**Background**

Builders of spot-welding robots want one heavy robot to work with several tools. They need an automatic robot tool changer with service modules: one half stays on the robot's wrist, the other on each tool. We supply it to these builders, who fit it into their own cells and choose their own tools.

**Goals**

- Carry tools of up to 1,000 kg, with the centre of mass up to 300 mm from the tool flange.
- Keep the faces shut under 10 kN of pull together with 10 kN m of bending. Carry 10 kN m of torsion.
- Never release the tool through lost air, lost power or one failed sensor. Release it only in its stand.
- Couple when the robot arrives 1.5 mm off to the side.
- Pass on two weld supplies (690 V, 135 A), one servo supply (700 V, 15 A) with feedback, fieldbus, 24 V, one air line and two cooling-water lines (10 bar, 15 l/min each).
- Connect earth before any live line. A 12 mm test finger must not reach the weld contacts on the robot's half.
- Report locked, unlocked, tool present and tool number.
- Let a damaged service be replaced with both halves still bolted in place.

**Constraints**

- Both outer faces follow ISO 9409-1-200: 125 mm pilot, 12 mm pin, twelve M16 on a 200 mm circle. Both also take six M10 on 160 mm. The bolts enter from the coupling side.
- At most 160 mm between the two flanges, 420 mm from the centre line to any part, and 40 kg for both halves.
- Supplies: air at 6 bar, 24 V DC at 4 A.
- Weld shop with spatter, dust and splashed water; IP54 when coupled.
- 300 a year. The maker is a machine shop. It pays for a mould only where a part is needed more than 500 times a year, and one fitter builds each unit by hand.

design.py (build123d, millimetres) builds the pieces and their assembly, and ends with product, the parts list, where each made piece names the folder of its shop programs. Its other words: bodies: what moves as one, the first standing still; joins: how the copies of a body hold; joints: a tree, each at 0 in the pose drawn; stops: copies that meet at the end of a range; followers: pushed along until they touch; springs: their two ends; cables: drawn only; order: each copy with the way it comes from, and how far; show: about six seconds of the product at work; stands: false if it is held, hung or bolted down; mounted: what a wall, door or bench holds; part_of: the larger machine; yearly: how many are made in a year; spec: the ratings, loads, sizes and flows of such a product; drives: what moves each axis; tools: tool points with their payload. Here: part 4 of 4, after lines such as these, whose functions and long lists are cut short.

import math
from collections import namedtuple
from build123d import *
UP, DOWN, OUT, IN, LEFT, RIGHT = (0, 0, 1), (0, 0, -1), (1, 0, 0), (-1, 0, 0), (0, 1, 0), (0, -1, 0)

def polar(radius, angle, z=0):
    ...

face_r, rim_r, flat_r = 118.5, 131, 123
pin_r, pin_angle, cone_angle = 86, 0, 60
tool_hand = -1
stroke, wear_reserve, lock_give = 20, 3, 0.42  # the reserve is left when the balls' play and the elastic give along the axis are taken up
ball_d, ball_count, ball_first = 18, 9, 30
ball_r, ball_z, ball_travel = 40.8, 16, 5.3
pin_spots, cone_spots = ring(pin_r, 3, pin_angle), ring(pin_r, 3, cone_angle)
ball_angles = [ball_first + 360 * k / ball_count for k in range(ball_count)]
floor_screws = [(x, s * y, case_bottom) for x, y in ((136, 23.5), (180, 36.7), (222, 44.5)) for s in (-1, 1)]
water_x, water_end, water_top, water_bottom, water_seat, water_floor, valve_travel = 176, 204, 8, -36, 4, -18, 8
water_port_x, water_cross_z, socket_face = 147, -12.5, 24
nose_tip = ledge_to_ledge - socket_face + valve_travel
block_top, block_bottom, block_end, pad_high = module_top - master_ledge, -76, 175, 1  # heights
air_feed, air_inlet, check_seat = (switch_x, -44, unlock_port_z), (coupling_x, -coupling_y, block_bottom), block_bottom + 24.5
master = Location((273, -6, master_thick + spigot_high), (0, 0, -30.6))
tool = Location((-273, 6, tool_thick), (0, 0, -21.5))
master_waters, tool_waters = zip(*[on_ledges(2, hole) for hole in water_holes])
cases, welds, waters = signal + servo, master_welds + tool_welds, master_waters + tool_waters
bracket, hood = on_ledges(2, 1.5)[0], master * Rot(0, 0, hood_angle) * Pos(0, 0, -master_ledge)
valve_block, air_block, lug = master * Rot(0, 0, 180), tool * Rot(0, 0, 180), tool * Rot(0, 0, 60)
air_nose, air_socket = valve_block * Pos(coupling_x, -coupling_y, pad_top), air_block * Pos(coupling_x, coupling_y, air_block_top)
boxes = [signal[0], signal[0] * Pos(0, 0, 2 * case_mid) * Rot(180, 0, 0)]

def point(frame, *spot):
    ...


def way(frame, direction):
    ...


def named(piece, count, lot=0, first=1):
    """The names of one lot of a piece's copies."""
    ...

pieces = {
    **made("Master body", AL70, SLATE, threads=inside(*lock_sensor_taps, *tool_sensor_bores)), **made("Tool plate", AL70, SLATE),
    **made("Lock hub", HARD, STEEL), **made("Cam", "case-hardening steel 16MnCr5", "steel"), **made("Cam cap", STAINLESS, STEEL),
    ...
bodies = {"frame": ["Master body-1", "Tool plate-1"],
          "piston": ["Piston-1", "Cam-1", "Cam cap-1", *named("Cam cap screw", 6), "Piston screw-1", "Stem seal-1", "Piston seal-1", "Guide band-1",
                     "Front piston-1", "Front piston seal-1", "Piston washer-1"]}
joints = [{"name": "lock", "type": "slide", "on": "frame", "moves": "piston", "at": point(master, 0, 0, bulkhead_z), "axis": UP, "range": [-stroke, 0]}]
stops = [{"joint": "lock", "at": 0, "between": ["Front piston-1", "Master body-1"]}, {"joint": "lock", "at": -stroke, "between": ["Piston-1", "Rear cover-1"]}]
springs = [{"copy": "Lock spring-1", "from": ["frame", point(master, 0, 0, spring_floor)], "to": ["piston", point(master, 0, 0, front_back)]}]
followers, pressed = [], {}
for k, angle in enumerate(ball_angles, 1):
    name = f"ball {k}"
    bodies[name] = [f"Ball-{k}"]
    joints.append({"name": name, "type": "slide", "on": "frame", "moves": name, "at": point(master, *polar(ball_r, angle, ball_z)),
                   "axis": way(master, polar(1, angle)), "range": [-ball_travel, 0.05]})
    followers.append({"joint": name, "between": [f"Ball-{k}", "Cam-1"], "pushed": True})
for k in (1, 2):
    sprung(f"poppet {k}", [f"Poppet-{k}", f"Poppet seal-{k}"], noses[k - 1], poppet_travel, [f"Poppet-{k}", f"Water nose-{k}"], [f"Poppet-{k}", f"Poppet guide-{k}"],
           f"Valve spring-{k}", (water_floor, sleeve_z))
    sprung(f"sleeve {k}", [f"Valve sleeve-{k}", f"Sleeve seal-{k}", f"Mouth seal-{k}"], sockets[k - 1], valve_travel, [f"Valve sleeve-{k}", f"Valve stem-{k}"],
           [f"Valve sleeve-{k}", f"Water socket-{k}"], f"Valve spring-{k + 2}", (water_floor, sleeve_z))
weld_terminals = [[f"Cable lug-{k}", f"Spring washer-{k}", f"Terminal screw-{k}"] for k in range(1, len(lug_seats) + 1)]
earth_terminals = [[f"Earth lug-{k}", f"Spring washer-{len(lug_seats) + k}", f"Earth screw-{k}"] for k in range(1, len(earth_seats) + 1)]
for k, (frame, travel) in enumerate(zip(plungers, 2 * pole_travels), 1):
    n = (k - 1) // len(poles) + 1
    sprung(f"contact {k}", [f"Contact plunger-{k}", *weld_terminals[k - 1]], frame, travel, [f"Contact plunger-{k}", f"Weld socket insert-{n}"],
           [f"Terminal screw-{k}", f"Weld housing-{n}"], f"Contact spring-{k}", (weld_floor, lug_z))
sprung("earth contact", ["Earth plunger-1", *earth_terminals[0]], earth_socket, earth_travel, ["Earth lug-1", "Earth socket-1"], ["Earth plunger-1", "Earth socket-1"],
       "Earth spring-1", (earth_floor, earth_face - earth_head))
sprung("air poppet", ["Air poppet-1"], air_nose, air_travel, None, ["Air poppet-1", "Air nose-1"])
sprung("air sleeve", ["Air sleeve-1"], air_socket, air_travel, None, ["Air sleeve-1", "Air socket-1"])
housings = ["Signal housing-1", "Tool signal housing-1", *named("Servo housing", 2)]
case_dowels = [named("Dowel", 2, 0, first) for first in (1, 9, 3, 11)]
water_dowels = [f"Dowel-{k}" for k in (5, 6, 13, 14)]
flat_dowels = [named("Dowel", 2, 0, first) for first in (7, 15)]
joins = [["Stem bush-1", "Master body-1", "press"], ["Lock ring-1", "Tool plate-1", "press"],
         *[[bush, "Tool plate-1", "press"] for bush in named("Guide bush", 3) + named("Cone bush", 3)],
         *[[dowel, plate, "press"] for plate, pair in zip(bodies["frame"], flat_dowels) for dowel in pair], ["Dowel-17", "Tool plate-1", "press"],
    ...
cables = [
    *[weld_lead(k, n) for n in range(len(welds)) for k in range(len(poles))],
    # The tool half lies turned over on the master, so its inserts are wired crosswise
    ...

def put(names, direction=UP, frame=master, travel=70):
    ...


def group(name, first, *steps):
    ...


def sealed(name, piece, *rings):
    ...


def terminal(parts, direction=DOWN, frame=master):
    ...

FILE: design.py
def case_steps(k):
    frame, half, n = cases[k], k % 2, k // 2 + 1
    plate = ["Signal end plate-1", "Tool end plate-1", "Servo end plate-1", "Servo end plate-2"][k]
    face = ([put(named("Pin insert", 2, n - 1)), put(f"Collar boot-{n}"), put(f"Contact collar-{n}")] if half
            else [put(named("Socket insert", 2, n - 1)), put(f"Insert carrier-{n}")])
    steps = [put(named("Insert seal", 2, k)), *face, put(named("Carrier screw", 2, k)), put(f"End gasket-{k + 1}", OUT, frame), put(plate, OUT, frame), put(named("End plate screw", 4, k), OUT, frame)]
    if k < 2:
        board = ["Interlock board-1", "Identity board-1"][k]
        floor = [group(f"floor {k + 1}", f"Board cover-{k + 1}", put(named("Board spacer", 4, k), DOWN), put(board), put(named("Board screw", 4, k))), put(f"@floor {k + 1}", DOWN)]
        steps.append(put(named("M12 socket", 2, k), OUT, frame))
    else:
        floor = [put(f"Floor cover-{k - 1}", DOWN)]
        steps += terminal(earth_terminals[k + 2])
        steps += [put([f"Power socket-{k - 1}", ["Resolver socket-1", "Resolver coupler-1"][half], f"Blanking plug-{k - 1}"], OUT, frame), put(f"Side plug-{k - 1}", LEFT, frame)]
    if k == 0:
        for side, (box, name) in enumerate(zip(boxes, ("Socket box-1", "Gland box-1"))):
            steps += [group(f"box {side + 1}", name, put([f"M12 socket-{5 + side}", f"Lead socket-{1 + side}"], IN, box), *[put(named("Bus gland", 2), OUT, box)] * side),
                      put(f"Box gasket-{side + 1}", LEFT, box), put(f"@box {side + 1}", LEFT, box), put(named("Box screw", 2, side), LEFT, box),
                      put([f"Plug nut-{side + 1}", f"Plug grip-{side + 1}"], IN, box, 12)]
    if k == 1:
        steps += [put("Service gasket-1", LEFT, frame), put("Service cover-1", LEFT, frame), put(named("Service screw", 2), LEFT, frame)]
    return [group(f"case {k + 1}", housings[k], put(case_dowels[k], DOWN), *steps, put(f"Floor gasket-{k + 1}", DOWN), *floor, put(named("Floor screw", len(floor_screws), k), DOWN)),
            put(f"@case {k + 1}"), put(named("Foot screw", 3, k))]

def weld_steps(k):
    frame, n = welds[k], k % 2
    if k < 2:
        contacts = group(f"contacts {k + 1}", f"Weld socket insert-{n + 1}", put(named("Contact plunger", 3, n), DOWN),
                         *[step for parts in weld_terminals[3 * k:3 * k + 3] for step in terminal(parts)], put(f"Insert gasket-{n + 1}"))
        end = [put(f"Weld receptacle-{n + 1}", OUT, frame), put(named("Receptacle screw", 4, n), OUT, frame)]
    else:
        contacts = group(f"contacts {k + 1}", f"Weld pin insert-{n + 1}", put([*named("Weld pin", 2, n), f"Weld earth pin-{n + 1}"]),
                         *[step for parts in weld_terminals[3 * k:3 * k + 3] for step in terminal(parts)], put(f"Weld boot-{n + 1}"))
        end = [group(f"cap {n + 1}", f"Gland cap-{n + 1}", put(named("Weld gland", 3, n), OUT, frame), put(named("Gland nut", 3, n), IN, frame)),
               put(f"@cap {n + 1}", OUT, frame), put(named("Gland cap screw", 4, n), OUT, frame)]
    return [group(f"weld {k + 1}", f"Weld housing-{k + 1}", contacts, *[put(named("Contact spring", 3, n))] * (k < 2), put(f"@contacts {k + 1}"),
                  put(f"Cap gasket-{k + 1}", OUT, frame), *end, put(f"Lid gasket-{k + 1}"), put(f"Weld lid-{k + 1}"), put(named("Lid screw", 7, k))),
            put(f"@weld {k + 1}"), put(named("Foot sleeve", 4, k)), put(named("Foot screw", 4, k, 13))]


def water_steps(k):
    n = k % 2 + 1
    if k < 2:
        valve = [put(f"Poppet guide-{n}"), put(f"Valve spring-{k + 1}"), sealed(f"poppet set {n}", f"Poppet-{n}", f"Poppet seal-{n}"), put(f"@poppet set {n}"), put(f"Water nose-{n}")]
    else:
        valve = [put(f"Water socket-{n}"), put(f"Valve spring-{k + 1}"),
                 sealed(f"sleeve set {n}", f"Valve sleeve-{n}", f"Sleeve seal-{n}", f"Mouth seal-{n}"), put(f"@sleeve set {n}"),
                 sealed(f"stem set {n}", f"Valve stem-{n}", f"Head seal-{n}"), put(f"@stem set {n}")]
    return [group(f"water {k + 1}", f"Water block-{k + 1}", put(water_dowels[k], DOWN), put(f"Water plug-{k + 1}", OUT, waters[k]), put(f"Body seal-{k + 1}"), *valve),
            put(f"@water {k + 1}"), put(named("Foot screw", 2, k, 29))]


order = [
    {"put": ["Master body-1"]}, sealed("bush", "Stem bush-1", "Rod seal-1"), put("@bush", DOWN),
    group("hub", "Lock hub-1", *[{"put": [f"Ball-{k}"], "path": [[-ball_r * v for v in way(master, polar(1, a))], [0, 0, 50]]} for k, a in enumerate(ball_angles, 1)],
          sealed("cam", "Cam-1", "Stem seal-1"), put("@cam", DOWN)),
    put("@hub"), put(named("Hub bolt", 6)), put(named("Hub screw", 4)),
    put(named("Guide pin", 3)), put(named("Pin screw", 3), DOWN, travel=100), put(named("Centring cone", 3)), put(named("Cone screw", 3)),
    group("front stage", "Partition-1", {"put": ["Partition seal-1"], "in_place": "opened"}, sealed("front set", "Front piston-1", "Front piston seal-1"), put("@front set")),
    put("@front stage", DOWN), put(named("Partition screw", 4), DOWN), put("Piston washer-1", DOWN), put("Piston screw-1", DOWN, travel=80), put("Lock feed plug-1", DOWN),
    sealed("piston set", "Piston-1", "Piston seal-1", "Guide band-1"), put("@piston set", DOWN), put("Cam cap-1"), put(named("Cam cap screw", 6)),
    put("Lock spring-1", DOWN), sealed("cover", "Rear cover-1", "Cover seal-1"), put("@cover", DOWN), put(named("Cover screw", 6), DOWN),
    put(named("Lock sensor", 2), polar(1, 60), travel=80), put("Tool sensor-1"), put(named("Lead clip", 2), DOWN), put(named("Clip screw", 2), DOWN),
    put(flat_dowels[0], OUT, valve_block), *terminal(earth_terminals[2], polar(1, 60)),
    put("Tool plate-1"), put("Dowel-17", DOWN), put("Lock ring-1", DOWN), put(named("Guide bush", 3) + named("Cone bush", 3)),
    put(flat_dowels[1], OUT, air_block), *terminal(earth_terminals[3], polar(1, tool_hand * 60), tool),
    group("valve unit", "Valve block-1", put(["Air nose-1", "Air poppet-1"]), put(["Supply plug-1", *named("Silencer", 2), *named("Gauge plug", 2)]),
          put("Check valve-1", DOWN), put("Feed plug-1", RIGHT, valve_block), put(["Pressure switch-1", "Pressure switch socket-1"], RIGHT, valve_block), put(named("Port seal", 2), IN, valve_block)),
    put("@valve unit", OUT, valve_block), put(named("Valve block screw", 3), OUT, valve_block), put("Lock valve-1", OUT, valve_block),
    put(named("Valve screw", 4), OUT, valve_block), put("Valve guard-1"), put(named("Guard screw", 2)),
    put("Air block-1", OUT, air_block), put(named("Air block screw", 2), OUT, air_block), put(["Air socket-1", "Air sleeve-1"]),
    put("Stand lug-1", OUT, lug), put(named("Stand lug screw", 2), OUT, lug),
    *[step for k in range(4) for steps in (water_steps(k), weld_steps(k), case_steps(k)) for step in steps],
    group("earth 1", "Earth holder-1", put("Earth socket-1"), put("Earth spring-1"), put("Earth plunger-1"), *terminal(earth_terminals[0])), put("@earth 1"),
    group("earth 2", "Earth holder-2", put("Earth pin-1"), *terminal(earth_terminals[1])), put("@earth 2"), put(named("Foot screw", 4, 0, 37)),
    put("Coding plate-1"), put(named("Foot screw", 2, 0, 41)), put(named("Coding screw", 3)),
    group("switch", "Switch bracket-1", put("Stand switch-1", DOWN), put(named("Switch screw", 2))), put("@switch"), put(named("Short foot screw", 2)),
    group("hood", "Valve cover-1", put("Fieldbus block-1", DOWN), put("Power distributor-1", DOWN), put(named("Valve cover screw", 7)),
          put("Junction box-1", DOWN), put(named("Junction screw", 2), RIGHT, hood),
          put(named("Coding sensor", 3)), put(named("Sensor nut", 3)), put(named("Sensor nut", 3, 1), DOWN), put("Cable clamp-1", DOWN),
          sealed("tray", "Cover tray-1", "Tray grommet-1"), put("@tray", DOWN, travel=100), put(named("Tray screw", 2), OUT, hood), put(named("Tray screw", 2, 1), IN, hood)),
    put("@hood", travel=110), put(named("Short foot screw", 3, 0, 3)),
]


def water_line(frame, valve, y, z):
    return {"of": "water", "bar": 10, "in": point(frame, water_port_x, 0, water_bottom + 2), "out": point(frame, water_x, y, z),
            "open": {valve: pressed[valve]}, "shut": {valve: 0}, "bore": 8}


# Rated for 10 kN of pull and 10 kN m of bending and of torsion. The bending levers about the face's rim, and the lock's clamp holds it down;
# the three cones share the torsion.
rated_pull, rated_moment = 10_000, 10_000_000
lock_pull, cone_shear = round(rated_pull + rated_moment / face_r), round(rated_moment / pin_r / len(cone_spots))
released, balls_in = dict.fromkeys(pressed, 0), {f"ball {k + 1}": -ball_travel for k in range(ball_count)}
locking = [{"move": {"lock": k / 4 - stroke}, "seconds": 0.035, "steady": True} for k in range(1, 43)] + [{"move": {"lock": -wear_reserve}, "seconds": 0.6}]
product = {
    "name": "Robot tool changer with weld, servo, signal and water modules", "yearly": 300, "part_of": "spot-welding robot",
    "pieces": pieces, "bodies": bodies, "joins": joins, "joints": joints, "stops": stops, "followers": followers, "springs": springs, "cables": cables, "order": order,
    "drives": [{"joint": "lock", "by": ["Master body-1", "Piston-1"], "rated": 12650, "peak": 21100, "speed": 30}],  # both bores, less the rod, at 6 and at 10 bar
    "tools": [{"on": "Lock hub-1", "at": point(master, 0, 0, 0), "payload_kg": 1000}],  # the tool hangs on the hub, by its ring and the balls
    "stands": False, "mounted": ["Rear cover-1", "Tool plate-1"],
    "show": [{"move": {"lock": -stroke}, "seconds": 1}, {"move": {**pressed, **balls_in}, "seconds": 1}, *locking,
             {"move": {"lock": -stroke}, "seconds": 1.2}, {"move": released, "seconds": 1}, {"move": {"lock": 0}, "seconds": 1}],
    "spec": {"grams": 36000,
             # The volts are the control supply's; the modules only pass the 690 and 700 V on
             "volts": 24, "ip": 54, "mates": [["Water block-1", "G1/2"], ["Valve block-1", "G1/4"], ["Master body-1", "PCD 200"], ["Tool plate-1", "PCD 200"]],
             "loads": [{"on": "Lock hub-1", "newtons": lock_pull, "way": UP}, {"on": "Lock ring-1", "newtons": lock_pull, "way": UP},
                       *[{"on": f"{piece}-{k}", "newtons": cone_shear, "way": way(half, polar(1, cone_angle + 120 * k - 30)), "at": point(half, *spot[:2], z)}
                         for piece, half, z in (("Centring cone", master, 2), ("Cone bush", tool, -2)) for k, spot in enumerate(cone_spots, 1)],
                       {"in": "Rear cover-1", "bar": 10}, {"in": "Water nose-1", "bar": 10}, {"in": "Water socket-1", "bar": 10}],
             "flows": [water_line(master_waters[0], "poppet 1", 0, nose_tip - 0.5), water_line(tool_waters[0], "sleeve 1", 10.3, socket_face - 0.5),
                       {"of": "air", "bar": 10, "in": point(valve_block, *air_inlet[:2], block_bottom + 2), "out": point(air_nose, 0, 0, -5), "bore": 5}]},
}
